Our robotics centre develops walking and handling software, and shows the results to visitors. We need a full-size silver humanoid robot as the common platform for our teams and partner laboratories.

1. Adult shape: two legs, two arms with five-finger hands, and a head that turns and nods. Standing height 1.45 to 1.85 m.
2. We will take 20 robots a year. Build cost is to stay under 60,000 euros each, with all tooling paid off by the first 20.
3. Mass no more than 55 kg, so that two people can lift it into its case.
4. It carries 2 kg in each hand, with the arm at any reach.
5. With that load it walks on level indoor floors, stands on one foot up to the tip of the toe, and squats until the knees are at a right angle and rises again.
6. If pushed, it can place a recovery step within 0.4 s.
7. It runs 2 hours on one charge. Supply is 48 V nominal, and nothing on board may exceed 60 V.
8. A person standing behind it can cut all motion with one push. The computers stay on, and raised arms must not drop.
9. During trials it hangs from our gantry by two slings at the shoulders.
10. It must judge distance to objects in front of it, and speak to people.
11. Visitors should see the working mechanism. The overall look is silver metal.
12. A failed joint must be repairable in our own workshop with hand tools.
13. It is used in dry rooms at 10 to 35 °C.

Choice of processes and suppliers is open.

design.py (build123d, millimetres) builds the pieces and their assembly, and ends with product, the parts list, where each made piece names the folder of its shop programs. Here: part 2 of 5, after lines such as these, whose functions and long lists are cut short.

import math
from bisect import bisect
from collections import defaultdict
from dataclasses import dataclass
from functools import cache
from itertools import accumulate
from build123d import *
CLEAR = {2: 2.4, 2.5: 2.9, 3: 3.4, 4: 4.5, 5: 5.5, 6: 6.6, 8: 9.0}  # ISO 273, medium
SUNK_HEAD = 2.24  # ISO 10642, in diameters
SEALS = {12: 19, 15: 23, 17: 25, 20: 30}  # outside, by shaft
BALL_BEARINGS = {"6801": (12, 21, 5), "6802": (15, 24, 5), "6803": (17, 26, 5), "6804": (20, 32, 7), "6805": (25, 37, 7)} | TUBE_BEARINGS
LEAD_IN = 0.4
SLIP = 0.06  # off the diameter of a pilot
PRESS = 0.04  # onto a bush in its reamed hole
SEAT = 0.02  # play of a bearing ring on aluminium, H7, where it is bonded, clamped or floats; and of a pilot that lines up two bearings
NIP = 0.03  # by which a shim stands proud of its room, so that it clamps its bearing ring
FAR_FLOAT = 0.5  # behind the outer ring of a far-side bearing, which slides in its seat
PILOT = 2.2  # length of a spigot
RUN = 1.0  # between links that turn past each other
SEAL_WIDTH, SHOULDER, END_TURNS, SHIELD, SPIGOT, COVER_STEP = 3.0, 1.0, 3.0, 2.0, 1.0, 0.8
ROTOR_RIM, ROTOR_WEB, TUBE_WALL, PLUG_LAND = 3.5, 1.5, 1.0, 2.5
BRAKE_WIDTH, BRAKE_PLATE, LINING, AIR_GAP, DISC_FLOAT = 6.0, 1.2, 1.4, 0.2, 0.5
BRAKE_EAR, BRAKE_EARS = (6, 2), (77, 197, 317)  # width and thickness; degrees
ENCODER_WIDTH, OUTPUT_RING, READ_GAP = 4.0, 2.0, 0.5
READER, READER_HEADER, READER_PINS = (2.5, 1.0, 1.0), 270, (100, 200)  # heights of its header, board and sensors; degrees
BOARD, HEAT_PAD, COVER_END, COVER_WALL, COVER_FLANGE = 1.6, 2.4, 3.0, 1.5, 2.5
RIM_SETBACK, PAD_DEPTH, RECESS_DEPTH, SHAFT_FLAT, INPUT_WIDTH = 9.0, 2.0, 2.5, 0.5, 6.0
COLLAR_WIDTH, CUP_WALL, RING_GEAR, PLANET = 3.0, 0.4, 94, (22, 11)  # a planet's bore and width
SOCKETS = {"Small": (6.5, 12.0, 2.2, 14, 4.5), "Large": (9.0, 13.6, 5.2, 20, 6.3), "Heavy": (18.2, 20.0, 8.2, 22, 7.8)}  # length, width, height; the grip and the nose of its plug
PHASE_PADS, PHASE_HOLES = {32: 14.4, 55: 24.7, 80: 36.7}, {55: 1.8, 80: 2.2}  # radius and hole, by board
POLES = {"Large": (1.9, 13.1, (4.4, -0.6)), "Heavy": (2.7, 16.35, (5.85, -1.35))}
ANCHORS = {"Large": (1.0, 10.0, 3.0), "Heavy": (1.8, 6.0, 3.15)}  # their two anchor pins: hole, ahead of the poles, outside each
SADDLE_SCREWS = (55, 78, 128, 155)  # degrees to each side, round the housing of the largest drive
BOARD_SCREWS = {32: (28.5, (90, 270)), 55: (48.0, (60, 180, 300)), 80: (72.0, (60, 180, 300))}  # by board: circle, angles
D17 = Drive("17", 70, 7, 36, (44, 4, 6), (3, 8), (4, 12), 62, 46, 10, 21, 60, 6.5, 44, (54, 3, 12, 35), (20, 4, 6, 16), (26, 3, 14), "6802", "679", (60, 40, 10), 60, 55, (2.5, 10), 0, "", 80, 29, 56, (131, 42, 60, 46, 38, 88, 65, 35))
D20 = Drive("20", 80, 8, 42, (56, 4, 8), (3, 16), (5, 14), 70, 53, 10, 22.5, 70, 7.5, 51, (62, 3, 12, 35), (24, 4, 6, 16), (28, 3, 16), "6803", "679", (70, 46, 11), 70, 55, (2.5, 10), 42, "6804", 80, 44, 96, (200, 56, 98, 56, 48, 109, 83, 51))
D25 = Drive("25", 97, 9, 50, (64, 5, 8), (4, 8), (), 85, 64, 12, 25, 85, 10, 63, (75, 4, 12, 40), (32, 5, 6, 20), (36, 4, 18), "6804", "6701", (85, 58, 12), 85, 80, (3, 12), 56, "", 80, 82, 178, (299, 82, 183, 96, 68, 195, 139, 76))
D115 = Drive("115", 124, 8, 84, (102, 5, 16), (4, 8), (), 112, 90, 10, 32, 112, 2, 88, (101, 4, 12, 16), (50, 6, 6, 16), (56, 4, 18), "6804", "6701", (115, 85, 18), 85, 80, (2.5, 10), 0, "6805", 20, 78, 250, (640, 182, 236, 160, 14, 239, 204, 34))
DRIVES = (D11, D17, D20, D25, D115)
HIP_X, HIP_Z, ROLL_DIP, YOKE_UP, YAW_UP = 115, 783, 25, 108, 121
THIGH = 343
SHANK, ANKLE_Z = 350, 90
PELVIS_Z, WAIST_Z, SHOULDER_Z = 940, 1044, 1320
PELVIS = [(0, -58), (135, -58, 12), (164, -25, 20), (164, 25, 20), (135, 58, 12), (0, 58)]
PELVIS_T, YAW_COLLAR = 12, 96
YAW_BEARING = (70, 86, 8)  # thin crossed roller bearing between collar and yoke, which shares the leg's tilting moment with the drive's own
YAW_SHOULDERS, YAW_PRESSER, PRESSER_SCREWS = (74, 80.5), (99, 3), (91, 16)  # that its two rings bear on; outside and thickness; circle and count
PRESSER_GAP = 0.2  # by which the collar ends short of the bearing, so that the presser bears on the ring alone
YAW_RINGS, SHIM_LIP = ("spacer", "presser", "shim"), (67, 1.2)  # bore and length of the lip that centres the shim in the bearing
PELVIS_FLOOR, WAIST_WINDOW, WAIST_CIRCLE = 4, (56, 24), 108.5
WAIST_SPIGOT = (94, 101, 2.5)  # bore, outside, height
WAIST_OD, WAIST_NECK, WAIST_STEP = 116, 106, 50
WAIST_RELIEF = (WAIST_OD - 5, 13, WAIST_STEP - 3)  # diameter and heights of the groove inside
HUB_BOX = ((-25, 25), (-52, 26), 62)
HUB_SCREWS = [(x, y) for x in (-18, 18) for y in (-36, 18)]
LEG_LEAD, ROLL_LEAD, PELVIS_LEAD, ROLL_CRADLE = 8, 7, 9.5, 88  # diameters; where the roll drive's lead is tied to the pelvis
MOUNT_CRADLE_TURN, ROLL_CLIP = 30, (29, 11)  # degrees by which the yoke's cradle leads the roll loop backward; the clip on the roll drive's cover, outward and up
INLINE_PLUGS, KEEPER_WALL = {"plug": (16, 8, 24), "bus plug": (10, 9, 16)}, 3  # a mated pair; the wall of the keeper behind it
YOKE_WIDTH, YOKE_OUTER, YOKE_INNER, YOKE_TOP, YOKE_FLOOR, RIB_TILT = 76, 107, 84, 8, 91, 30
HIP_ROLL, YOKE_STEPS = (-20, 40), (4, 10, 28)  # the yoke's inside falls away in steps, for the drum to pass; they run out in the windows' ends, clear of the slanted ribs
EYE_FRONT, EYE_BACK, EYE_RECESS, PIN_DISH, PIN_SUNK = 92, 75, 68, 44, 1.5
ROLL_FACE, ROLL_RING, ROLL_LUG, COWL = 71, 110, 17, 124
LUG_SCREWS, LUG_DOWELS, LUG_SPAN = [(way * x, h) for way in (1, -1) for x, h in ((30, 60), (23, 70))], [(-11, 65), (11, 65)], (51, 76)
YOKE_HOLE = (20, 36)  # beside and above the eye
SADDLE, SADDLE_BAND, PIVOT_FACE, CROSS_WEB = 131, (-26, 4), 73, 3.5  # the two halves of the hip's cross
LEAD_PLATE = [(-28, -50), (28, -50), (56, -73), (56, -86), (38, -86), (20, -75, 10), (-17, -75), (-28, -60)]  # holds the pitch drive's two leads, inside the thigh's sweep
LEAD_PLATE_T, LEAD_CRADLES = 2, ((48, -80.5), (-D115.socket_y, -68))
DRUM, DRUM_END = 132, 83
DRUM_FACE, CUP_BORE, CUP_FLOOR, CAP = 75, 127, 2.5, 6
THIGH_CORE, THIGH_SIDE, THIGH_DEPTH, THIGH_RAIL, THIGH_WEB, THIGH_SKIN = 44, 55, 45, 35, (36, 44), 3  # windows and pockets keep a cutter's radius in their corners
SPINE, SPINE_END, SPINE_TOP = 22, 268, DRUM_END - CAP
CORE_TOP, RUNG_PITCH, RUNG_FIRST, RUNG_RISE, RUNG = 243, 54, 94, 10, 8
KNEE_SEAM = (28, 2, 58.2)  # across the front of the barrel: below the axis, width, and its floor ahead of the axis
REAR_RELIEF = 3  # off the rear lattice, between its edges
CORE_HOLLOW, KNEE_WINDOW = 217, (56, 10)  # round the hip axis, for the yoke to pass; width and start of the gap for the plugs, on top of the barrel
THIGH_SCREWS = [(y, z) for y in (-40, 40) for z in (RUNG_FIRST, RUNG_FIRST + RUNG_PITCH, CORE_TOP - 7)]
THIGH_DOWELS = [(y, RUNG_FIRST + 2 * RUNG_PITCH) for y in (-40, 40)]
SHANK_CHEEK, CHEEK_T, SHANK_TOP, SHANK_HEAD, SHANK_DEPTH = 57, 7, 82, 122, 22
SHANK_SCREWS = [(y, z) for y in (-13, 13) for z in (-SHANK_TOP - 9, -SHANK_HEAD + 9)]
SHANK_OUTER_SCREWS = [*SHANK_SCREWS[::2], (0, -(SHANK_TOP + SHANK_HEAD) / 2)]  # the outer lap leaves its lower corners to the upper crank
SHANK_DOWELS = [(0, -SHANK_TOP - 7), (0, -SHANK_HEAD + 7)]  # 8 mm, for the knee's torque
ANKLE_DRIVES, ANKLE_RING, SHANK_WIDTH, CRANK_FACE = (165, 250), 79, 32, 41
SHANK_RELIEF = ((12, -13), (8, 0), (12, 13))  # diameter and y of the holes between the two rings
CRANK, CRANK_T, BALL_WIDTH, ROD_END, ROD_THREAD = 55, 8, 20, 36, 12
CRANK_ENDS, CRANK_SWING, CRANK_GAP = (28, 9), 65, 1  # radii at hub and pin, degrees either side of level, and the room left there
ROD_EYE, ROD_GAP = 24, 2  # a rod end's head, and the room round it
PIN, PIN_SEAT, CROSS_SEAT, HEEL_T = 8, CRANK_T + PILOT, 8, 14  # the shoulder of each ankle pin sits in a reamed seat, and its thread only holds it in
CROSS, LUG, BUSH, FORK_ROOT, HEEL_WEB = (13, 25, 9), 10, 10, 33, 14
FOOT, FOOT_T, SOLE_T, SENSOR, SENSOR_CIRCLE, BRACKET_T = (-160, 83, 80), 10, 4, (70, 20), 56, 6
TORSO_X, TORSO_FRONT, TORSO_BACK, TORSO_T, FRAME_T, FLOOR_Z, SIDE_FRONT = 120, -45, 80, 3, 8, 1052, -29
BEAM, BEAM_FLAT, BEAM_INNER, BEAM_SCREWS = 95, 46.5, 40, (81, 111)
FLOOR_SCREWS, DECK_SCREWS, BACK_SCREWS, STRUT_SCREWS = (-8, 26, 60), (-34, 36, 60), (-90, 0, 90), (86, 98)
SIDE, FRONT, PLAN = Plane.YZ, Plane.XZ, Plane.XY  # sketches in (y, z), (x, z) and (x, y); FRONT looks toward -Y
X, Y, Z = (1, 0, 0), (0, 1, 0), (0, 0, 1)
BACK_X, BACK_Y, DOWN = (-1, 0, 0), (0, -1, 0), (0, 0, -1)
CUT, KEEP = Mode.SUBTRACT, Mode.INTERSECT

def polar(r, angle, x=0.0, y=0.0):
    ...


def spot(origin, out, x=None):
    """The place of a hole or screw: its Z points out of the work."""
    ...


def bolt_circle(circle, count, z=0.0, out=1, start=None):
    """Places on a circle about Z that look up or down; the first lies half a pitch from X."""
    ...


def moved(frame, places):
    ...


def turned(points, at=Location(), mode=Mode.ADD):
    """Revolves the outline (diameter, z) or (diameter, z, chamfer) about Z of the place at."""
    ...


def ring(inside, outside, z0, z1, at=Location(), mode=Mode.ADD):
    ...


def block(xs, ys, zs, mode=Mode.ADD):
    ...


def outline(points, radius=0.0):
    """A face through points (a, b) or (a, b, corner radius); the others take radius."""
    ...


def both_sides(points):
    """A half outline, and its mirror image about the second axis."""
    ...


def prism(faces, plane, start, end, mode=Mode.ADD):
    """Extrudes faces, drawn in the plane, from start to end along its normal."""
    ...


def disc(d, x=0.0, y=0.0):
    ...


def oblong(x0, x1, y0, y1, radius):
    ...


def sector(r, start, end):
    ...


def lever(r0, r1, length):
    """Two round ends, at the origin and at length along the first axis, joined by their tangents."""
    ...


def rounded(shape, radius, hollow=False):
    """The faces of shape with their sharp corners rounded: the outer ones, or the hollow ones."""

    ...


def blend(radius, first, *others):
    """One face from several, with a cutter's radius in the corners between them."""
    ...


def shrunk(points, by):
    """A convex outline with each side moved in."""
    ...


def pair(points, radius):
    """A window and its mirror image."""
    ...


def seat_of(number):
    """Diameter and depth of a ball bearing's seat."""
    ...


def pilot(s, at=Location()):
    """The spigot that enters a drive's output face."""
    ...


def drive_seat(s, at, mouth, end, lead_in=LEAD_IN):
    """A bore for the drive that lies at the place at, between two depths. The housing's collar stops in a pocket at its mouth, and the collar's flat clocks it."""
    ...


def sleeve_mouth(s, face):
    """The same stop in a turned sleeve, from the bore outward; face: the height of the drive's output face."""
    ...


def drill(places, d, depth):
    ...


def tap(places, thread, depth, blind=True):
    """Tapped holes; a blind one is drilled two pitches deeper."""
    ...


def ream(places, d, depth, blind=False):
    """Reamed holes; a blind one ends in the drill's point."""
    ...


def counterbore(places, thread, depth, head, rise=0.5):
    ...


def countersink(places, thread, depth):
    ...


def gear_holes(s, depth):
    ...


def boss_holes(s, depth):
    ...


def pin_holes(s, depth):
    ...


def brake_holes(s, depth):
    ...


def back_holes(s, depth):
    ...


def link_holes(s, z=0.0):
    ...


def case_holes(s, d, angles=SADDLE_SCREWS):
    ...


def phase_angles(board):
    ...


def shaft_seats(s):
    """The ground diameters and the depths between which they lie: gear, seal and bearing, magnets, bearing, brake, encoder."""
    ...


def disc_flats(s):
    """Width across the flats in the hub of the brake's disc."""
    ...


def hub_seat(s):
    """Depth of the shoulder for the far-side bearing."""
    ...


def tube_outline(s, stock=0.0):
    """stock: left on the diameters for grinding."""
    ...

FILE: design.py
def make_output_tube(s):
    """Pressed into the flange to its stop, and borne in the cover. Its shoulder sets the encoder ring's gap."""
    with BuildPart() as tube:
        turned(tube_outline(s))
    return tube.part


def make_outer_race(s):
    middle = s.front + s.race_width / 2
    with BuildPart() as race:
        turned([(s.race + 0.2, -s.front), (s.bore - 0.02, -s.front, 0.3), (s.bore - 0.02, -s.gear_at, 0.3), (s.race + 0.2, -s.gear_at), (s.race + 0.2, -middle - 1.5), (s.race + 2.6, -middle), (s.race + 0.2, -middle + 1.5)])
        counterbore(gear_holes(s, s.front), s.gear[1], s.race_width + 1, s.gear[1] + 0.5)
    return race.part


def make_inner_race(s):
    middle = s.front + s.race_width / 2
    roller = [(s.race, -middle + 1.4), (s.race + 2.3, -middle), (s.race, -middle - 1.4)]
    with BuildPart() as race:
        bore, web = s.race - (8 if s.od > 50 else 5), s.front + s.web
        lip = [(bore, -s.gear_at), (bore, -web), (s.boss_d + 2, -web), (s.boss_d + 2, -web - 1.5), (s.boss_d + 0.04, -web - 1.5), (s.boss_d + 0.04, -web)]
        turned([(s.race_bore, -s.front), (s.race, -s.front), *roller, (s.race, -s.gear_at), *lip, (s.race_bore, -web)])
        drill(boss_holes(s, s.front), CLEAR[s.boss[1]], s.web + 0.1)
        ream(pin_holes(s, s.front), s.pins[1], s.web + 0.1)
    return race.part


def make_fixed_gear(s):
    """Circular spline, or the ring gear of both planetary stages with its flange."""
    with BuildPart() as gear:
        if s.planetary:
            flange = s.gear_at + s.spline
            turned([(s.race + 2, -s.gear_at), (s.spline_d - SEAT, -s.gear_at), (s.spline_d - SEAT, -flange), (RING_GEAR, -flange), (RING_GEAR, -s.wall_at + 0.5, 0.5), (s.cup + 0.3, -s.wall_at + 0.5), (s.cup + 0.3, -flange), (s.race + 2, -flange)])
        else:
            turned([(s.cup + 0.3, s.spline - s.wall_at), (s.spline_d - SEAT, s.spline - s.wall_at), (s.spline_d - SEAT, -s.wall_at, 0.5), (s.cup + 0.3, -s.wall_at)])
        drill(gear_holes(s, s.gear_at), CLEAR[s.gear[1]], s.gear_width + 1)
    return gear.part


def make_reducer_case(s):
    """The aluminium ring round the cup, between output bearing and circular spline."""
    with BuildPart() as case:
        ring(s.gear[0] - CLEAR[s.gear[1]] - 2, s.spline_d - SEAT, -s.gear_at, s.spline - s.wall_at)
        drill(gear_holes(s, s.gear_at), CLEAR[s.gear[1]], s.gear_width + 1)
    return case.part


def planet_places(s):
    """The rear face of each planet: three in each stage."""
    orbit, width = (s.cup + s.shaft + 5) / 4, PLANET[1]
    return [Pos(*polar(orbit, turn + a), -depth) for depth, turn in ((s.gear_at + 4 + width, 0), (s.wall_at - 0.5, 60)) for a in (0, 120, 240)]


def make_planet(s):
    with BuildPart() as planet:
        ring(PLANET[0] + 0.04, (s.cup - s.shaft - 5) / 2 - 0.2, 0, PLANET[1])
    return planet.part


def make_output_gear(s):
    """Flexspline, or the aluminium carriers of both stages with their hollow pins."""
    bore, top, floor, end = s.tube + 1, s.front + s.web, s.gear_at + 0.5, s.wall_at - 0.5
    with BuildPart() as gear:
        ring(bore, s.boss_d, -top, -floor - 0.8)
        if s.planetary:
            second = end - PLANET[1] - 0.5
            for z0, z1 in ((floor, floor + 3), (second - 2.5, second)):
                ring(s.shaft + 6, s.cup - 6, -z0, -z1)
            for k, at in enumerate(planet_places(s)):
                ring(PLANET[0] - 5, PLANET[0], *((-floor - 3, 2.5 - second) if k < 3 else (-second, -end)), Pos(at.position.X, at.position.Y))
        else:
            turned([(s.boss_d - 1, -floor), (s.cup, -floor), (s.cup, -end), (s.cup - 2 * CUP_WALL, -end), (s.cup - 2 * CUP_WALL, -floor - CUP_WALL), (s.boss_d - 1, -floor - CUP_WALL)])
        tap(boss_holes(s, top), s.boss[1], floor + (3 if s.planetary else 0.8) - top + 0.1, False)
        ream(pin_holes(s, top), s.pins[1], floor + (3 if s.planetary else 0.8) - top + 0.1)
    return gear.part


def make_input_gear(s):
    """Wave generator, or the sun: it sits on the flat of the rotor shaft, and its hub carries the tube's seal."""
    z0, z1, bore, (seal, width) = -s.wall_at + 0.5 + INPUT_WIDTH, -s.wall_at + 0.5, s.shaft - 1, s.tube_seal
    inside = [(bore, z1), *[(bore, z0), (seal, z0)] * (seal > bore), (seal, z0 + width)]
    with BuildPart() as gear:
        if s.planetary:
            turned([*inside, (s.shaft + 4.8, z0 + width), (s.shaft + 4.8, z1)])
        else:
            turned([*inside, (seal + 3, z0 + width), (seal + 3, z1 + 2), (s.cup - 8, z1 + 2), (s.cup - 8, z0), (s.cup - 2 * CUP_WALL - 0.3, z0), (s.cup - 2 * CUP_WALL - 0.3, z1)])
        block((bore / 2 - SHAFT_FLAT + 0.02, bore / 2 + 0.1), (-bore / 4, bore / 4), (z0, z1))
    return gear.part


def make_tube_seal(s):
    """Shuts the gap between rotor shaft and output tube against the reducer's grease."""
    (d, width), z1 = s.tube_seal, -s.wall_at + 0.5 + INPUT_WIDTH
    z0 = z1 + width
    with BuildPart() as seal:
        turned([(d, z0), (d, z1), (s.tube + 1.2, z1), (s.tube, z0 - 0.8), (s.tube, z0 - 0.3), (s.tube + 2, z1 + 0.7), (d - 1.4, z1 + 0.7), (d - 1.4, z0)])
    return seal.part


def make_stator(s):
    outside, bore, stack = s.stator
    z0, z1 = -s.stack_at, -s.stack_at - stack
    with BuildPart() as stator:
        front = [(bore + 2, z0), (bore + 2, z0 + END_TURNS, 1), (outside - 4, z0 + END_TURNS, 1), (outside - 4, z0)]
        rear = [(outside - 4, z1), (outside - 4, z1 - END_TURNS, 1), (bore + 2, z1 - END_TURNS, 1), (bore + 2, z1)]
        turned([(bore, z0), *front, (outside, z0), (outside, z1), *rear, (bore, z1)])
    return stator.part


def make_rotor(s):
    """A rim of magnets on their back iron; in all but the smallest, a web joins it to the hub."""
    bore, magnets, z0, z1 = s.shaft + 2.5, s.stator[1] - 1, -s.stack_at, -s.stack_at - s.stator[2]
    hub, rim = bore + 2 * ROTOR_WEB, magnets - 2 * ROTOR_RIM - s.planetary
    with BuildPart() as rotor:
        ring(bore, magnets, z0, z1)
        if rim > hub:
            ring(hub, rim, z0 - ROTOR_WEB, z1, mode=CUT)
        if s.planetary:
            drill(bolt_circle((hub + rim) / 2 + 3, 6, z0), 19, ROTOR_WEB + 1)
    return rotor.part


def make_shaft_seal(s):
    d, z0, z1 = SEALS[s.shaft], -s.wall_at, -s.wall_at - SEAL_WIDTH
    with BuildPart() as seal:
        turned([(d, z0), (d, z1), (s.shaft + 1.5, z1), (s.shaft, z0 - 1), (s.shaft, z0 - 0.5), (s.shaft + 2.5, z1 + 0.8), (d - 2, z1 + 0.8), (d - 2, z0)])
    return seal.part


def make_brake_magnet(s):
    """Magnet, armature, spacers and counter plate, with the gap that the brake's maker has set. It is drawn released, and without its coil and springs"""
    width, thick = BRAKE_EAR
    ears = [Rot(0, 0, a) * oblong(s.brake / 2 - 3, s.brake / 2 + width - 0.5, -width / 2, width / 2, 2) for a in BRAKE_EARS]
    with BuildPart() as magnet:
        ring(s.seat + 4, s.brake, -s.cover_at, -s.cover_at - BRAKE_WIDTH)
        ring(s.shaft + 7, s.brake - 0.4, -s.cover_at - BRAKE_WIDTH, -s.disc_at)
        prism([disc(3, *polar(s.brake / 2 - 2, a + 60)) for a in BRAKE_EARS], PLAN, -s.disc_at, BRAKE_PLATE - s.encoder_at)
        ring(s.encoder + 1, s.brake, BRAKE_PLATE - s.encoder_at, -s.encoder_at)
        prism(ears, PLAN, -s.cover_at, -s.cover_at - thick)
        drill(brake_holes(s, s.cover_at + thick), CLEAR[2], thick + 1)
    return magnet.part


def make_brake_disc(s):
    """The lined disc. Its hub slides on the shaft's two flats, so that the shaft's place does not change the gap."""
    bore, flat = s.shaft - 1, disc_flats(s) / 2
    with BuildPart() as lining:
        ring(0, s.brake - 8, -s.disc_at - AIR_GAP / 2, -s.disc_at - AIR_GAP / 2 - LINING)
        ring(0, s.shaft + 3, -shaft_seats(s)[4][1] - DISC_FLOAT, DISC_FLOAT - s.encoder_at)
        prism(disc(bore) & oblong(-flat, flat, -bore, bore, 0), PLAN, -s.cover_at, -s.encoder_at, CUT)
    return lining.part


# Each encoder ring carries a master and a nonius track of 1 mm poles, which give its angle over the whole turn. Such a field is
# spent within 2 mm, so that each sensor, READ_GAP over its own ring, sees nothing of the other ring.
def track(s):
    """Inside diameter of the motor encoder's tracks."""
    return s.encoder - 2 * s.band


def make_motor_encoder(s):
    z0, z1 = -s.encoder_at, -s.encoder_at - ENCODER_WIDTH
    with BuildPart() as encoder:
        turned([(s.encoder_bore, z0), (s.encoder, z0), (s.encoder, z1), (track(s), z1), (track(s), z0 - 1.5), (s.encoder_bore, z0 - 1.5)])
    return encoder.part


def make_output_encoder(s):
    with BuildPart() as encoder:
        ring(s.tail, track(s) - 2, OUTPUT_RING - s.encoder_at - ENCODER_WIDTH, -s.encoder_at - ENCODER_WIDTH)
    return encoder.part


def reader_feet(s):
    """Where the reader's header and its two pins stand on the driver board."""
    return polar(s.encoder / 2 - 3, READER_HEADER), [polar(s.encoder / 2 - 2, a) for a in READER_PINS]


def make_encoder_reader(s):
    """It stands on the driver board, at z = 0, with one sensor under each ring."""
    low, (header, pins) = READER[0], reader_feet(s)
    top = low + READER[1]
    with BuildPart() as reader:
        ring(s.tail + 0.6, s.encoder, low, top)
        if s.kind in POLES:
            block((s.pole_x - 2.5, s.od), (-s.od, s.od), (low, top), CUT)
        prism([Pos(*header) * oblong(-2.6, 2.6, -1.5, 1.5, 0)] + [disc(1.5, *at) for at in pins], PLAN, 0, low)
        for way, r in ((1, (s.tail + s.band) / 2), (-1, (s.encoder - s.band) / 2)):
            block((-1.5, 1.5), (way * r - 1.4, way * r + 1.4), (top, top + READER[2]))
    return reader.part


def make_heat_pad(d):
    """It lies on the back of the board, at z = 0, under the three half bridges and clear of the solder joints."""
    first, _, last = phase_angles(d)
    with BuildPart() as pad:
        prism((disc(2 * PHASE_PADS[d] - 5) - disc(d * 0.4)) & sector(d, last - 16, first + 16), PLAN, -HEAT_PAD, 0)
    return pad.part


def make_driver_board(d):
    """The board of that diameter with its parts' side up; the sockets' poles and the phase wires are soldered in its holes."""
    (circle, angles), s = BOARD_SCREWS[d], next(s for s in DRIVES if s.board == d)
    with BuildPart() as board:
        with BuildSketch():
            Circle(d / 2)
            Circle(s.tube / 2, mode=CUT)
            with Locations(*[polar(circle / 2, a) for a in angles]):
                Circle(1.1, mode=CUT)
            if s.kind in POLES:
                (hole, _, poles), (anchor, ahead, outside) = POLES[s.kind], ANCHORS[s.kind]
                with Locations(*[(s.pole_x, side * s.socket_y) for side in (1, -1)]):
                    with Locations(*[(0, y) for y in poles]):
                        Circle(hole / 2, mode=CUT)
                    with Locations((ahead, poles[0] + outside), (ahead, poles[1] - outside)):
                        Circle(anchor / 2, mode=CUT)
                with Locations(*[polar(PHASE_PADS[d], a) for a in phase_angles(d)]):
                    Circle(PHASE_HOLES[d] / 2, mode=CUT)
        extrude(amount=BOARD)
    return board.part


def plug_key(size):
    wall = min(0.7, size[2] / 5)
    w, z0, z1, corner = size[1] / 2 - wall, wall, size[2] - wall, size[2] / 4
    return outline([(-w, z0), (w, z0), (w, z1 - corner), (w - corner, z1), (-w, z1)])


def make_socket(kind):
    """Its mouth lies at x = 0, its soldered side at z = 0. Of its pins only the two poles are drawn"""
    length, width, height, _, nose = SOCKETS[kind]
    with BuildPart() as socket:
        block((-length, 0), (-width / 2, width / 2), (0, height))
        prism(plug_key(SOCKETS[kind]), SIDE, -nose, 0, CUT)
        if kind in POLES:
            hole, setback, poles = POLES[kind]
            prism([disc(hole - 0.3, -setback, y) for y in poles], PLAN, -BOARD - 0.5, (height + hole) / 2 - 0.2)
            if setback > length:
                prism([disc(hole - 0.6, y, height / 2) for y in poles], SIDE, -setback, -length)
    return socket.part


def make_plug(size):
    _, width, height, grip, nose = size
    with BuildPart() as plug:
        prism(plug_key(size), SIDE, -nose, 0)
        prism(oblong(-width / 2, width / 2, 0, height, height / 4), SIDE, 0, grip)
    return plug.part


# ---------------------------------------------------------------- pelvis and waist; the origin is the middle of the plate's top
YAW_FACE = HIP_Z + YAW_UP - PELVIS_Z
YAW_FRAME = {side: spot((side * HIP_X, 0, YAW_FACE), DOWN, Y) for side in (1, -1)}
WAIST_FRAME = spot((0, 0, WAIST_Z - PELVIS_Z), Z, Y)
COLLAR_END = YAW_FACE - YAW_BEARING[2] - RUN + PRESSER_GAP


def collar_holes(side):
    return moved(YAW_FRAME[side], case_holes(D20, YAW_COLLAR)[1::2])


def presser_holes(z):
    return bolt_circle(*PRESSER_SCREWS, z, -1)


def pelvis_cradles(side):
    """For the leg's lead, on the plate's end, and for the roll drive's, on its back."""
    return [spot((side * PELVIS[2][0], 0, -PELVIS_T / 2), (side, 0, 0), Y), spot((side * ROLL_CRADLE, PELVIS[-1][1], -PELVIS_T / 2), Y, (side, 0, 0))]


def waist_foot_holes(z):
    """Ten of a ring of twelve: the window for the plugs takes the place of the two at the back."""
    return [at for at in bolt_circle(WAIST_CIRCLE, 12, z, -1) if at.position.Y < WAIST_CIRCLE / 2 - 5]


def hub_holes(z):
    return [spot((x, y, z), Z) for x, y in HUB_SCREWS]


def make_pelvis_plate():
    bore, outside, height = WAIST_SPIGOT
    seat = YAW_BEARING[1] + SEAT
    with BuildPart() as plate:
        prism(outline(both_sides(PELVIS)), PLAN, -PELVIS_T, 0)
        turned([(0, 0), (outside - SLIP, 0), (outside - SLIP, height, LEAD_IN), (0, height)])
        ring(0, bore, PELVIS_FLOOR - PELVIS_T, height, mode=CUT)
        ring(0, 26, -PELVIS_T, 0, mode=CUT)
        for side in (1, -1):
            ring(0, YAW_COLLAR, COLLAR_END, -PELVIS_T, Pos(side * HIP_X, 0))
            turned([(0, COLLAR_END), (seat + 2 * LEAD_IN, COLLAR_END), (seat, COLLAR_END + LEAD_IN), (seat, YAW_FACE + D20.front + 0.5), (0, YAW_FACE + D20.front + 0.5)], Pos(side * HIP_X, 0), CUT)
            drive_seat(D20, YAW_FRAME[side], 0, -YAW_FACE, 0)
            countersink(collar_holes(side), 3, 9)
            tap(moved(Pos(side * HIP_X, 0), presser_holes(COLLAR_END)), 3, 8)
            tap(pelvis_cradles(side), 3, 7)
        counterbore(waist_foot_holes(-PELVIS_T), 4, PELVIS_T + 1, 4.5)
        countersink(hub_holes(PELVIS_FLOOR - PELVIS_T), 4, PELVIS_FLOOR + 1)
    return plate.part


def yaw_ring_outline(kind):
    """The rings that clamp the yaw bearing: the presser draws its outer ring against the spacer, and this against the drive's housing; the drive's flange
    draws the shim and its inner ring against the yoke's shoulder. Spacer and shim are faced to suit their drive and bearing."""
    (bore, outside, _), (inner, outer), (lip, length) = YAW_BEARING, YAW_SHOULDERS, SHIM_LIP
    if kind == "shim":
        return [(lip, -length), (bore - SEAT, -length, 0.3), (bore - SEAT, 0), (inner, 0), (inner, RUN + NIP), (lip, RUN + NIP)]
    d, height = YAW_PRESSER if kind == "presser" else (outside - SLIP, D20.front + RUN)
    return [(outer, 0), (d, 0), (d, height, LEAD_IN), (outer, height)]


def make_yaw_ring(kind):
    with BuildPart() as clamp:
        turned(yaw_ring_outline(kind))
        if kind == "presser":
            countersink(presser_holes(0), 3, YAW_PRESSER[1] + 1)
    return clamp.part


def waist_outline():
    face, c, bore = WAIST_Z - PELVIS_Z, LEAD_IN, WAIST_SPIGOT[1]
    d, low, high = WAIST_RELIEF
    top, relief = face - D25.front, [(bore, high), (d, high), (d, low), (bore, low)]
    return [(bore, 0, c), (WAIST_OD, 0, c), (WAIST_OD, WAIST_STEP, 1), (WAIST_NECK, WAIST_STEP), (WAIST_NECK, top, 1), *sleeve_mouth(D25, face)[::-1], (D25.od, top - 16), (bore, top - 16), *relief]


def make_waist_housing():
    width, height = WAIST_WINDOW
    with BuildPart() as housing:
        turned(waist_outline())
        prism(oblong(-width / 2, width / 2, -10, height, 6.5), FRONT, -30, -WAIST_OD, CUT)
        tap(waist_foot_holes(0), 4, 10)
        countersink(moved(WAIST_FRAME, case_holes(D25, WAIST_NECK)), 4, 6)
    return housing.part


def make_pelvis_hub():
    xs, ys, height = HUB_BOX
    with BuildPart() as hub:
        prism(oblong(*xs, *ys, 3), PLAN, -height, 0)
        tap(hub_holes(0), 4, 8, False)
    return hub.part


def make_yaw_cap():
    """Covers the rear of a hip yaw drive; depths as on the drive."""
    inside, rim, end, top = D20.cover + 0.4, -D20.cover_at - 6, -D20.length, -hub_seat(D20) - BALL_BEARINGS[D20.hub][2] - 0.5
    half = D20.socket_y + D20.socket[1] / 2 + 1.5
    with BuildPart() as cap:
        turned([(inside, rim), (inside + 3, rim), (inside + 3, end - 1.5, 1.2), (40, end - 1.5), (26, top - 1.5), (0, top - 1.5), (0, top), (25, top), (38, end), (inside, end)])
        block((0, D20.od), (-half, half), (rim, -D20.board_at - 1), CUT)
    return cap.part


def make_inline_plug(width, thickness, length):
    """A mated pair of keyed plugs, or a fuse holder, on a cable along Z."""
    w, t, corner = width / 2, thickness / 2, 3 * thickness / 8
    with BuildPart() as plug:
        prism(outline([(-w, -t), (w, -t), (w, t), (corner - w, t), (-w, t - corner)]), PLAN, -length / 2, length / 2)
    return plug.part


def make_keeper(width, thickness, length):
    """It is pushed onto an inline pair from +Y. Its two forks straddle the lead and grip the plugs' backs, so that they cannot part."""
    half, back, end = max(width, LEG_LEAD + 2 * KEEPER_WALL) / 2, thickness / 2 + KEEPER_WALL, (length - PRESS) / 2
    with BuildPart() as keeper:
        prism(oblong(-half, half, -thickness / 2, back, 0.8) - oblong(-LEG_LEAD / 2, LEG_LEAD / 2, -2 * LEG_LEAD, LEG_LEAD / 2, 3), PLAN, -end - KEEPER_WALL, end + KEEPER_WALL)
        block((-half, half), (-thickness, thickness / 2), (-end, end), CUT)
    return keeper.part


# ---------------------------------------------------------------- hip; the origin is the hip's centre, and Y of the roll frame runs back along the roll axis
ROLL_FRAME = Rot(ROLL_DIP, 0, 0)
YOKE_FACE = spot((0, 0, YAW_UP), DOWN, Y)
ROLL_DRIVE = spot((0, ROLL_FACE, 0), BACK_Y, Z) * Rot(0, 0, 22.5)
ROLL_OUTPUT = spot((0, ROLL_FACE, 0), BACK_Y, Z)
PITCH_DRIVE = spot((-DRUM_FACE, 0, 0), BACK_X, Y)
EYE = spot((0, 0, 0), BACK_Y, X)
LUG_FACE = ROLL_FACE + D25.front


def dipped(back, up):
    """A point of the roll frame, seen from the side."""
    return polar(up, 90 + ROLL_DIP, *polar(back, ROLL_DIP))


def lug_holes(back, places=LUG_SCREWS):
    return [spot((x, back, h), Y) for x, h in places]


def drum_sweep(x):
    """The room that the thigh's drum takes under the yoke at full roll, x from the middle; seen from the side."""
    r, roll = DRUM / 2 + RUN, math.radians(HIP_ROLL[1])
    section = Rot(0, 0, 90 + ROLL_DIP) * Pos(x * math.tan(roll), 0) * Face(Wire(Edge.make_ellipse(r / math.cos(roll), r)))
    return rounded(section & disc(2 * round(math.hypot(DRUM_END - CAP, DRUM / 2) + RUN)) & oblong(-120, -22, 0, 120, 0), 6.5)


def make_hip_yoke():
    half, under, neck = YOKE_WIDTH / 2, YOKE_UP - YOKE_TOP, YAW_UP - YOKE_UP + YOKE_TOP
    eye_top = math.sqrt(YOKE_INNER**2 - EYE_BACK**2)
    lug_top = (YOKE_UP - LUG_FACE * math.sin(math.radians(ROLL_DIP))) / math.cos(math.radians(ROLL_DIP))
    outer = [(-41, YOKE_UP), (*polar(YOKE_OUTER / math.cos(math.radians(24)), 154), YOKE_OUTER - 8), (*dipped(-EYE_FRONT, half + 3),), dipped(-EYE_FRONT, -half)]
    inner = [dipped(-EYE_BACK, -half), (*dipped(-EYE_BACK, eye_top + 4), 20), (*polar(YOKE_INNER + 6, 150), 60), (*polar(YOKE_INNER + 8, 122), 20), (-37.5, under - 12, 6.5), (-37.5, under, 6.5)]
    rear = [(35, under, 6.5), dipped(LUG_FACE - 13, LUG_SPAN[0]), dipped(LUG_FACE, LUG_SPAN[0]), dipped(LUG_FACE, lug_top)]
    ribs = Plane(origin=(0, 0, 0), x_dir=X, z_dir=(0, *polar(1, 180 - RIB_TILT)))
    with BuildPart() as yoke:
        prism(outline(outer + inner + rear), SIDE, -half, half)
        corners = oblong(-half - 1, half + 1, -half - 1, 0, 0) - disc(YOKE_WIDTH)
        prism(corners.faces(), Plane(ROLL_FRAME * EYE), EYE_BACK - 1, EYE_FRONT + 1, CUT)
        for start, end in zip(YOKE_STEPS, (*YOKE_STEPS[1:], half)):
            for way in (1, -1):
                prism(drum_sweep(end), SIDE, way * start, way * half, CUT)
        keel = YOKE_STEPS[0]
        prism(pair([(2, -45), (25, -42), (25, -19), (2, -19)], 3.2), ribs, YOKE_FLOOR, YOKE_OUTER + 10, CUT)
        windows = pair([(keel + 0.5, -14), (20, -14), (12, 44), (keel + 0.5, 44)], 3.2) + pair([(25, -14), (33, -14), (33, 14), (25, 44), (17.5, 44)], 3.2)
        prism(windows + pair([(half + 4, 0), (half + 4, 86), (27, 86)], 0), ribs, YOKE_INNER - 8, YOKE_OUTER + 10, CUT)
        seat, width = seat_of("6805")
        floor = EYE_FRONT - 5
        turned([(0, EYE_BACK), (seat - 3, EYE_BACK), (seat - 3, floor - width), (seat, floor - width), (seat, floor - LEAD_IN), (seat + 2 * LEAD_IN, floor), (EYE_RECESS, floor), (EYE_RECESS, EYE_FRONT), (0, EYE_FRONT)], ROLL_FRAME * EYE, CUT)
        journal, shoulder, crown, step = YAW_BEARING[0] - SEAT, YAW_UP - RUN - YAW_BEARING[2], SHIM_LIP[0] - 1, YAW_UP - RUN - SHIM_LIP[1] - 0.2
        turned([(0, YOKE_UP), (YAW_SHOULDERS[0], YOKE_UP), (YAW_SHOULDERS[0], shoulder), (journal, shoulder), (journal, step, LEAD_IN), (crown, step), (crown, YAW_UP, LEAD_IN), (0, YAW_UP)])
        prism([disc(9, *polar(D20.link[0] / 2 - 1, 360 * k / D20.link[2])) for k in range(D20.link[2])], PLAN, YOKE_UP, YAW_UP, CUT)
        pilot(D20, YOKE_FACE)
        ring(0, D20.recess - 4, -PILOT, neck, YOKE_FACE, CUT)
        drill([ROLL_FRAME * EYE * Pos(*YOKE_HOLE, EYE_FRONT)], 6, EYE_FRONT - EYE_BACK + 1)
        counterbore(moved(YOKE_FACE, link_holes(D20, neck)), 4, neck + 1, 4)
        tap(moved(ROLL_FRAME, lug_holes(LUG_FACE)), 5, 14, False)
        ream(moved(ROLL_FRAME, lug_holes(LUG_FACE, LUG_DOWELS)), 6, 14)
    return yoke.part


def mount_holes():
    return moved(ROLL_DRIVE, case_holes(D25, ROLL_RING)[1:-1])


def mount_cradle(side):
    return spot((side * ROLL_RING / 2, LUG_FACE + ROLL_LUG / 2, 0), (side, 0, 0), (0, *polar(1, MOUNT_CRADLE_TURN - 90)))


def make_roll_mount():
    with BuildPart() as mount:
        prism(blend(12, disc(ROLL_RING), outline(both_sides([(45, 25), (33, LUG_SPAN[1], 7)]))), FRONT, -LUG_FACE, -LUG_FACE - ROLL_LUG)
        drive_seat(D25, ROLL_DRIVE, D25.front, D25.front + ROLL_LUG)
        countersink(mount_holes(), 4, 8)
        tap([mount_cradle(side) for side in (1, -1)], 3, 7, False)
        ream(lug_holes(LUG_FACE + ROLL_LUG, LUG_DOWELS), 6, ROLL_LUG + 1)
        drill(lug_holes(LUG_FACE + ROLL_LUG), CLEAR[5], ROLL_LUG + 1)
    return mount.part


def cowl_outline():
    """Depths as on the drive that it is bonded to."""
    return [(D25.od, -44, LEAD_IN), (D25.od + 4, -44), (COWL, -66), (COWL, -82, 0.5), (COWL - 3, -82), (COWL - 3, -66.5), (D25.od + 5, -49), (D25.od, -49)]


def make_roll_cowl():
    with BuildPart() as cowl:
        turned(cowl_outline())
    return cowl.part


def saddle_holes(angles):
    return moved(PITCH_DRIVE, case_holes(D115, SADDLE, angles))


def cross_seats():
    return moved(ROLL_OUTPUT, link_holes(D25, CROSS_WEB))

def make_hip_cross():
    """The rear saddle: it joins the roll output to the housing of the pitch drive."""
    boss = D25.link[0] + 13
    with BuildPart() as cross:
        prism(blend(8.5, disc(SADDLE) & oblong(6, 90, -90, 90, 0), oblong(30, ROLL_FACE, -boss / 2, boss / 2, 0)), SIDE, -boss / 2, boss / 2)
        prism(blend(8.5, disc(boss), oblong(*SADDLE_BAND, -80, 80, 0)), FRONT, 0, -ROLL_FACE, KEEP)
        prism(disc(D115.od), SIDE, -boss, boss, CUT)
        prism(disc(D115.collar + 0.4), SIDE, -boss, D115.stop_at - DRUM_FACE, CUT)
        pilot(D25, ROLL_OUTPUT)
        prism(disc(D25.recess - 8), FRONT, 0, -ROLL_FACE - PILOT, CUT)
        counterbore(cross_seats(), 5, 5, 0, 20)
        countersink(saddle_holes(SADDLE_SCREWS[:2]), 4, 5)
    return cross.part


def make_hip_pivot():
    """The front saddle: it carries the pin on which the yoke's bearing sits."""
    with BuildPart() as pivot:
        prism(blend(8.5, disc(SADDLE) & oblong(-90, -32, -90, 90, 0), oblong(-PIVOT_FACE, -50, -15, 15, 0)), SIDE, SADDLE_BAND[0], 15)
        prism(blend(6.5, oblong(-22, 15, -15, 15, 8), oblong(SADDLE_BAND[0], -8, -80, 80, 0)), FRONT, 0, PIVOT_FACE, KEEP)
        prism(disc(D115.od), SIDE, -40, 40, CUT)
        ring(0, 16, PIVOT_FACE - 2, PIVOT_FACE, EYE, CUT)
        tap([EYE * Pos(0, 0, PIVOT_FACE - 2)], 6, PIVOT_FACE - D115.od / 2, False)
        countersink(saddle_holes(SADDLE_SCREWS[2:]), 4, 5)
    return pivot.part


LEAD_PLATE_X = D115.cover_at + COVER_FLANGE - DRUM_FACE


def make_lead_plate():
    """Flat, as seen from the side in the roll frame. It lies on the cover's flange, under the two screws beside the plugs."""
    screws = [(at.position.Y, -at.position.X) for at in back_holes(D115, 0) if at.position.X > D115.cover / 2]
    with BuildPart() as plate:
        with BuildSketch():
            add(outline(LEAD_PLATE, 3))
            add([disc(CLEAR[D115.back[0]], *at) for at in screws] + [disc(4.2, *at) for at in LEAD_CRADLES], mode=CUT)
        extrude(amount=LEAD_PLATE_T)
    return plate.part


def roll_pin_outline():
    bore, floor, top, cone = BALL_BEARINGS["6805"][0] - SEAT, EYE_FRONT - 5, EYE_FRONT - 1, SUNK_HEAD * 6 + 2 * PIN_SUNK
    shank = [(CLEAR[6], PIVOT_FACE - 1.8), (16 - SLIP, PIVOT_FACE - 1.8, LEAD_IN), (16 - SLIP, PIVOT_FACE), (bore, PIVOT_FACE, LEAD_IN), (bore, floor), (bore + 3.4, floor), (bore + 3.4, floor + 1)]
    return shank + [(EYE_RECESS - 2, floor + 1), (EYE_RECESS - 2, EYE_FRONT - 0.2, 0.5), (PIN_DISH + 1.6, EYE_FRONT - 0.2), (PIN_DISH, top), (cone, top), (CLEAR[6], top - (cone - CLEAR[6]) / 2)]


def make_roll_pin():
    with BuildPart() as pin:
        turned(roll_pin_outline())
    return pin.part


# ---------------------------------------------------------------- thigh and shank; X points outward, and the origin lies on the hip or knee axis
DRUM_OUTPUT = spot((-DRUM_FACE, 0, 0), BACK_X, Z)
OUTWARD = spot((0, 0, 0), X, Z)
DRUM_PLATE = DRUM_END - DRUM_FACE


def driven_cup(start):
    """The inner end of a drum, screwed to the output flange."""
    end, lip, spigot = DRUM_PLATE, start - DRUM_FACE, D115.recess - SLIP
    ring(0, CUP_BORE, lip, 0, DRUM_OUTPUT, CUT)
    turned([(0, end - 0.8), (86, end - 0.8), (86, end), (DRUM, end, 3), (DRUM, lip), (CUP_BORE, lip), (CUP_BORE, 0), (spigot, 0), (spigot, -PILOT, LEAD_IN), (spigot - 5, -PILOT), (spigot - 5, end - 3.3), (0, end - 3.3)], DRUM_OUTPUT)
    counterbore(moved(DRUM_OUTPUT, link_holes(D115, end)), 5, end + 1, 5)


def idle_cup(start, outside=DRUM):
    """The outer end of a drum, with the seat of the far-side bearing."""
    seat, width = seat_of(D115.hub)
    stop, floor, rim = SHANK_CHEEK + width + FAR_FLOAT, start + CUP_FLOOR, DRUM_END - CAP
    ring(0, CUP_BORE, start, rim, OUTWARD, CUT)
    turned([(seat, start, LEAD_IN), (outside, start), (outside, rim), (CUP_BORE, rim, LEAD_IN), (CUP_BORE, floor), (seat + 6, floor), (seat + 6, stop + 1.5), (seat - 3, stop + 1.5), (seat - 3, stop), (seat, stop)], OUTWARD)
    prism([disc(30, *polar(43, a)) for a in range(0, 360, 60)], SIDE, start, floor, CUT)


def cap_outline():
    return [(0, CAP), (DRUM, CAP, CAP - 0.5), (DRUM, 0), (CUP_BORE - SLIP, 0), (CUP_BORE - SLIP, -4, LEAD_IN), (CUP_BORE - 3, -4), (CUP_BORE - 3, CAP - 1.5, 2.5), (0, CAP - 1.5)]


def make_drum_cap():
    with BuildPart() as cap:
        turned(cap_outline())
    return cap.part


def thigh_outline():
    return blend(30, disc(DRUM), oblong(-THIGH_DEPTH, THIGH_DEPTH, 0, -THIGH + 51, 0)) - disc(DRUM, 0, -THIGH)


def thigh_relief():
    """The pocket inside a side plate. Where the core backs the rails, it widens between their screws."""
    heights = sorted({z - THIGH for _, z in THIGH_SCREWS + THIGH_DOWELS})
    bays = [oblong(3 - THIGH_DEPTH, THIGH_DEPTH - 3, low + 5, high - 5, 6.5) for low, high in zip(heights, heights[1:])]
    return rounded(oblong(-THIGH_RAIL, THIGH_RAIL, 0, -THIGH, 0) - [disc(DRUM + 6), disc(DRUM + 10, 0, -THIGH)], 6.5) + bays


def thigh_holes(x, knee=-THIGH, places=THIGH_SCREWS):
    return [spot((x, y, knee + z), (math.copysign(1, x), 0, 0)) for y, z in places]


def make_thigh_inner():
    top, bay, edge = -76, 38, THIGH_RAIL - 1
    windows = []
    for k in range(5):
        z0, z1 = top - k * bay, top - (k + 1) * bay
        high, low = (z0, z1) if k % 2 else (z1, z0)
        windows += pair(shrunk([(0, high), (edge + 2, high), (0, low)], 2), 3.2) + pair(shrunk([(edge + 2, high), (edge + 2, low), (0, low)], 2), 3.2)
    with BuildPart() as side:
        prism(thigh_outline(), SIDE, -THIGH_CORE, -THIGH_SIDE)
        driven_cup(THIGH_CORE)
        prism(thigh_relief(), SIDE, -THIGH_CORE, -THIGH_SIDE + THIGH_SKIN + 1, CUT)
        prism(windows, SIDE, -THIGH_CORE, -THIGH_SIDE, CUT)
        counterbore(thigh_holes(-THIGH_SIDE), 4, 12, 4)
        ream(thigh_holes(-THIGH_SIDE, places=THIGH_DOWELS), 4, 12)
    return side.part


def make_thigh_outer():
    with BuildPart() as side:
        prism(thigh_outline(), SIDE, THIGH_CORE, THIGH_SIDE)
        prism(blend(12, disc(DRUM), outline([(-SPINE, 0), (SPINE, 0), (SPINE, -SPINE_END, 8), (-SPINE, -SPINE_END, 8)])), SIDE, THIGH_SIDE, SPINE_TOP)
        idle_cup(THIGH_CORE, DRUM - 2)
        prism(thigh_relief(), SIDE, THIGH_CORE, THIGH_SIDE - THIGH_SKIN + 0.5, CUT)
        prism(oblong(-SPINE + 2.5, SPINE - 2.5, -72, -SPINE_END + 3, 6.5), SIDE, THIGH_CORE, SPINE_TOP - 2, CUT)
        prism([oblong(63, 71, z, z - length, 3.2) for z, length in ((-100, 24), (-132, 70), (-210, 40))], FRONT, -SPINE - 1, SPINE + 1, CUT)
        counterbore(thigh_holes(THIGH_SIDE), 4, 12, 4)
        ream(thigh_holes(THIGH_SIDE, places=THIGH_DOWELS), 4, 12)
    return side.part


def knee_drive(side):
    return spot((-side * DRUM_FACE, 0, 0), (-side, 0, 0), Z)


def barrel_holes(side):
    return moved(knee_drive(side), case_holes(D115, SADDLE, SADDLE_SCREWS[1:]))


def knee_fan():
    """Two ribs that lead the front lattice into the barrel."""
    front, foot = THIGH_WEB[1], polar(SADDLE / 2 - 0.5, 158)
    with BuildPart() as fan:
        prism(outline([(-front, RUNG_FIRST + RUNG_RISE), foot, (-front, foot[1])]), SIDE, -26, 26)
        prism(outline(both_sides([(3, RUNG_FIRST + RUNG_RISE), (26, 58), (26, 0)])), FRONT, 0, 70, KEEP)
        prism(outline(both_sides([(0, 98), (21, 56)]), 2.7), FRONT, front, 70, CUT)
    return fan.part


def make_thigh_core(side):
    """Front and rear lattice and the barrel of the knee drive; the origin lies on the knee axis."""
    inside, outside = THIGH_WEB
    edge, knot, h = THIGH_CORE - 2.5, THIGH_CORE - 13, RUNG / 2
    windows = []
    for k in range(2):
        z0, z1 = RUNG_FIRST + k * RUNG_PITCH, RUNG_FIRST + (k + 1) * RUNG_PITCH
        windows += pair([(2.5, z0 + RUNG_RISE + 2.5), (knot - 3, z0 + h + 1), (2.5, z1 + RUNG_RISE - 11)], 2.7)
        windows += pair([(knot + 2, z0 + h), (edge, z0 + h), (edge, z1 - h), (knot, z1 - h), (2.5, z1 + RUNG_RISE - 2)], 2.7)
    z = RUNG_FIRST + 2 * RUNG_PITCH
    windows += pair([(2.5, z + RUNG_RISE + 2.5), (knot, z + h), (edge, z + h), (edge, CORE_TOP - 12), (2.5, CORE_TOP - 12)], 2.7)
    windows += pair([(19, RUNG_FIRST - h), (edge, RUNG_FIRST - h), (edge, 67), (29, 67)], 2.7)
    with BuildPart() as core:
        prism(blend(8.5, disc(SADDLE), oblong(-outside, outside, 0, CORE_TOP, 0)) - disc(CORE_HOLLOW, 0, THIGH), SIDE, -THIGH_CORE, THIGH_CORE)
        prism(disc(SADDLE - 1), SIDE, -THIGH_SIDE, THIGH_SIDE)
        prism(rounded(oblong(-inside, inside, 0, THIGH - 60, 0) - [disc(SADDLE - 1), disc(CORE_HOLLOW + 6, 0, THIGH)], 6.5), SIDE, -THIGH_CORE, THIGH_CORE, CUT)
        add(knee_fan())
        prism(windows, FRONT, -outside, outside, CUT)
        prism(oblong(-knot + 1, knot - 1, DRUM / 2, CORE_TOP - 12, 6.5), FRONT, -outside, REAR_RELIEF - outside, CUT)
        below, width, floor = KNEE_SEAM
        prism(oblong(-edge, edge, -below - width / 2, -below + width / 2, 0.9), FRONT, floor, SADDLE / 2, CUT)
        relief, mouth, pocket = D115.collar + 0.4, THIGH_SIDE - DRUM_FACE, COLLAR_WIDTH - D115.stop_at
        drive_seat(D115, knee_drive(side), -pocket, DRUM_FACE, 0)
        turned([(0, mouth), (relief + 2 * LEAD_IN, mouth), (relief, mouth - LEAD_IN), (relief, pocket), (0, pocket)], knee_drive(side), CUT)
        ring(0, relief, side * THIGH_SIDE, -2 * side, OUTWARD, CUT)
        block((side * KNEE_WINDOW[1], side * THIGH_SIDE), (-KNEE_WINDOW[0] / 2, KNEE_WINDOW[0] / 2), (0, SADDLE / 2), CUT)
        countersink(barrel_holes(side), 4, 5)
        for x in (THIGH_CORE, -THIGH_CORE):
            tap(thigh_holes(x, 0), 4, 10.2)
            ream(thigh_holes(x, 0, THIGH_DOWELS), 4, 8, True)
    return core.part


def shank_holes(x, places=None):
    places = places or (SHANK_OUTER_SCREWS if x > 0 else SHANK_SCREWS)
    return [spot((x, y, z), (math.copysign(1, x), 0, 0)) for y, z in places]


def crank_relief():
    """Room for the upper crank and its rod end at the top of their swing; ahead and behind, since both legs take the same pieces."""
    room = lever(*(r + CRANK_GAP for r in CRANK_ENDS), CRANK) + disc(ROD_EYE + 2 * ROD_GAP, CRANK)
    for angle in (CRANK_SWING, 180 - CRANK_SWING):
        prism(Pos(0, -ANKLE_DRIVES[0]) * Rot(0, 0, angle) * room, SIDE, SHANK_WIDTH, SHANK_CHEEK + CHEEK_T, CUT)


def make_shank_cheek(way):
    """way: 1 the outer cheek; -1 the inner, whose arm spreads wide to take the knee's torque."""
    arm = outline(both_sides([(28, -40) if way > 0 else (DRUM / 2 - 2, -10), (SHANK_DEPTH, -SHANK_HEAD, 6)]))
    with BuildPart() as cheek:
        prism(blend(12, disc(DRUM), arm), SIDE, way * SHANK_CHEEK, way * (SHANK_CHEEK + CHEEK_T))
        (idle_cup if way > 0 else driven_cup)(SHANK_CHEEK)
        if way > 0:
            crank_relief()
        countersink(shank_holes(way * (SHANK_CHEEK + CHEEK_T)), 6, CHEEK_T + 1)
        ream(shank_holes(way * (SHANK_CHEEK + CHEEK_T), SHANK_DOWELS), 8, CHEEK_T + 1)
    return cheek.part


def ankle_drive(k):
    """The upper drive (0) faces outward, the lower (1) inward."""
    way = -1 if k else 1
    return spot((way * CRANK_FACE, 0, -ANKLE_DRIVES[k]), (way, 0, 0), Y)


def ring_holes(k):
    return moved(ankle_drive(k), case_holes(D17, ANKLE_RING)[1::2])


def make_shank_frame():
    gap, root, low = CROSS[0] + 1, -SHANK + FORK_ROOT, -ANKLE_DRIVES[1] - ANKLE_RING / 2
    column = outline(both_sides([(SHANK_DEPTH, -SHANK_TOP, 3), (SHANK_DEPTH, low), (14, root, 30), (14, -SHANK - 14, 14)]))
    front = [(SHANK_CHEEK, -SHANK_TOP), (SHANK_CHEEK, -SHANK_HEAD), (SHANK_WIDTH, -SHANK_HEAD, 6.5), (SHANK_WIDTH, low, 30), (gap + LUG, root, 30), (gap + LUG, -SHANK - 15), (gap, -SHANK - 15), (gap, root, 5.5)]
    upper, lower, wall = -SHANK_TOP - 4, -SHANK_HEAD + 4, SHANK_WIDTH - 6
    inner = [(-2, upper), (-39, upper), (-39, lower), (-wall, lower)]
    outer = [(2, upper), (wall, upper), (wall, lower)]  # the side wall runs up behind the crank's relief, and carries the outer lap
    windows = [outline(points, 4.5) for points in (inner, outer, both_sides([(0, -SHANK_TOP - 7), (23, -SHANK_HEAD)]))]
    windows += [outline(both_sides([(wall, low - 2), (gap + 4, root + 5)]), 4.5)]
    for k, z in enumerate(ANKLE_DRIVES):
        way = -1 if k else 1
        windows.append(oblong(-24 * way, 15 * way, -z - 20, -z + 20, 8))
    with BuildPart() as frame:
        prism(blend(6.5, column, *[disc(ANKLE_RING, 0, -z) for z in ANKLE_DRIVES]), SIDE, -SHANK_CHEEK, SHANK_CHEEK)
        prism(outline(both_sides(front)), FRONT, -50, 50, KEEP)
        prism(windows, FRONT, -50, 50, CUT)
        crank_relief()
        for k in range(2):
            drive_seat(D17, ankle_drive(k), CRANK_FACE - SHANK_WIDTH - 1, CRANK_FACE + SHANK_WIDTH + 1)
        ream([spot((gap + LUG, 0, -SHANK), X)], BUSH, 2 * (gap + LUG) + 0.5)
        countersink(ring_holes(0) + ring_holes(1), 3, 6)
        for x in (SHANK_CHEEK, -SHANK_CHEEK):
            tap(shank_holes(x), 6, 13)
            ream(shank_holes(x, SHANK_DOWELS), 8, 12, True)
        for d, y in SHANK_RELIEF:
            drill([spot((SHANK_WIDTH, y, -sum(ANKLE_DRIVES) / 2), X)], d, 2 * SHANK_WIDTH + 1)
    return frame.part


ROD_X = CRANK_FACE + CRANK_T + BALL_WIDTH / 2
SENSOR_TOP = SOLE_T + FOOT_T + SENSOR[1] - ANKLE_Z


def make_crank():
    with BuildPart() as crank:
        prism(lever(*CRANK_ENDS, CRANK), PLAN, 0, CRANK_T)
        pilot(D17)
        ring(0, 16, -PILOT, 0, Pos(CRANK, 0))
        ring(0, D17.recess - 6, -PILOT, CRANK_T, mode=CUT)
        countersink(link_holes(D17, CRANK_T), 4, CRANK_T + 1)
        ream([Pos(CRANK, 0, CRANK_T)], PIN, PIN_SEAT + 1)
    return crank.part


def rod_length(k):
    return SHANK - ANKLE_DRIVES[k] - 2 * (ROD_END - ROD_THREAD)


def rod_outline(k):
    length, thread = rod_length(k), ROD_THREAD + 6
    end = [(8, 0, 0.9), (8, thread), (6.2, thread), (6.2, thread + 2), (10, thread + 2, 0.5)]
    return [(0, 0), *end, *[(p[0], length - p[1], *p[2:]) for p in reversed(end)], (0, length)]


def make_ankle_rod(k):
    with BuildPart() as rod:
        turned(rod_outline(k))
    return rod.part


def make_rod_end():
    """Head and shank as ISO 12240-4 K 8. Its eye lies about X, and its shank points up."""
    with BuildPart() as end:
        prism(disc(ROD_EYE), SIDE, -3, 3)
        turned([(0, 10), (6, 10), (12.5, 18), (12.5, ROD_END), (0, ROD_END)])
        Sphere(9.55, mode=CUT)
        tap([Pos(0, 0, ROD_END)], 8, ROD_THREAD + 4, False)
    return end.part


def make_rod_ball():
    with BuildPart() as ball:
        Sphere(9.5, rotation=(0, 90, 0))
        ring(0, 10.5, -BALL_WIDTH / 2, BALL_WIDTH / 2, OUTWARD)
        ring(0, 8, -BALL_WIDTH / 2, BALL_WIDTH / 2, OUTWARD, CUT)
    return ball.part


def cross_holes():
    return [spot((way * CROSS[0], 0, 0), (way, 0, 0)) for way in (1, -1)], [spot((0, way * CROSS[1], 0), (0, way, 0)) for way in (1, -1)]


def make_ankle_cross():
    x, y, z = CROSS
    with BuildPart() as cross:
        prism(outline(both_sides([(7, y), (7, 7, 4.2), (x, 7), (x, -7), (7, -7, 4.2), (7, -y)])), PLAN, -z + 2, z - 2)
        across, along = cross_holes()
        for at in along:
            ring(0, PIN, -CROSS_SEAT, 0, at, CUT)
        tap([at * Pos(0, 0, -CROSS_SEAT) for at in along[:1]], 6, 2 * (y - CROSS_SEAT) + 0.1, False)
        ream(across[:1], PIN, 2 * x + 1)
    return cross.part


def make_bush():
    """Its flange lies on the cross, at z = 0."""
    with BuildPart() as bush:
        turned([(8.02, 0.05), (14, 0.05), (14, 1), (BUSH + PRESS, 1), (BUSH + PRESS, 1 + LUG, 0.3), (8.02, 1 + LUG)])
    return bush.part


def sensor_holes(z, out=1):
    return bolt_circle(SENSOR_CIRCLE, 4, z, out)


def heel_holes():
    return [spot((way * (CRANK_FACE + CRANK_T), CRANK, 0), (way, 0, 0)) for way in (1, -1)]


def make_foot_bracket():
    base, top, gap, ear = SENSOR_TOP, SENSOR_TOP + BRACKET_T, CROSS[1] + 1, CRANK_FACE + CRANK_T
    near, far, inside = CRANK - HEEL_T / 2, CRANK + HEEL_T / 2, ear - PIN_SEAT
    with BuildPart() as bracket:
        prism(blend(6.5, Rot(0, 0, -90) * lever(SENSOR[0] / 2, 18, gap - 4), oblong(-20, 20, 0, far, 0)), PLAN, base, top)
        for way in (1, -1):
            prism(outline(both_sides([(BUSH, top), (BUSH, BUSH, BUSH)])), FRONT, way * gap, way * (gap + LUG))
        prism(outline(both_sides([(20, base), (20, top, 6.5), (ear, -9), (ear, 8), (inside, 8), (inside, -11, 6.5), (9, top + HEEL_WEB, 6.5)])), FRONT, -near, -far)
        prism(outline(both_sides([(BUSH, gap + LUG), (BUSH, near, 6.5), (BUSH + 7, near), (BUSH + 7, CRANK)])), PLAN, top, top + HEEL_WEB)
        ring(0, 34, base, top, mode=CUT)
        ream([spot((0, -gap - LUG, 0), BACK_Y)], BUSH, 2 * (gap + LUG) + 0.5)
        drill(sensor_holes(top), CLEAR[4], BRACKET_T + 1)
        ream(heel_holes(), PIN, PIN_SEAT + 1)
    return bracket.part


def make_force_sensor():
    d, height = SENSOR
    with BuildPart() as sensor:
        turned([(0, 0), (d, 0, 0.5), (d, height - 7), (d - 3, height - 7), (d - 3, height - 6), (d, height - 6), (d, height, 0.5), (0, height)])
        tap(sensor_holes(height) + sensor_holes(0, -1), 4, 7, False)
    return sensor.part


def foot_outline():
    toe, heel, width = FOOT
    return outline(both_sides([(width / 2, toe, 28), (width / 2, heel, 22)]))


def make_foot_plate():
    toe, heel, width = FOOT
    with BuildPart() as foot:
        prism(foot_outline(), PLAN, 0, FOOT_T)
        pockets = oblong(-width / 2 + 3, width / 2 - 3, toe + 3, heel - 3, 25) - [disc(SENSOR[0] + 8), oblong(-7, 7, toe, heel, 0), oblong(-width, width, toe / 2 - 16, toe / 2 - 13, 0)]
        prism(rounded(pockets, 4.2), PLAN, 2, FOOT_T, CUT)
        ring(0, SENSOR_CIRCLE - 12, 2, FOOT_T, mode=CUT)
        countersink(sensor_holes(0, -1), 4, FOOT_T + 1)
    return foot.part


def make_sole():
    with BuildPart() as sole:
        prism(foot_outline(), PLAN, 0, SOLE_T)
    return sole.part


# ---------------------------------------------------------------- torso; its pieces have their origin on the waist axis, and their holes are listed by height
def edge_holes(ys, z, x=TORSO_X):
    return [spot((side * x, y, z), (side, 0, 0)) for side in (1, -1) for y in ys]


def rear_holes(z, y=TORSO_BACK):
    return [spot((x, y, z), Y) for x in BACK_SCREWS]


def strut_holes(z, sides=(1, -1)):
    return [spot((side * x, SIDE_FRONT + 5, z), Z) for side in sides for x in STRUT_SCREWS]


def beam_holes(z, out):
    return [spot((side * x, 0, z), (0, 0, out)) for side in (1, -1) for x in BEAM_SCREWS]
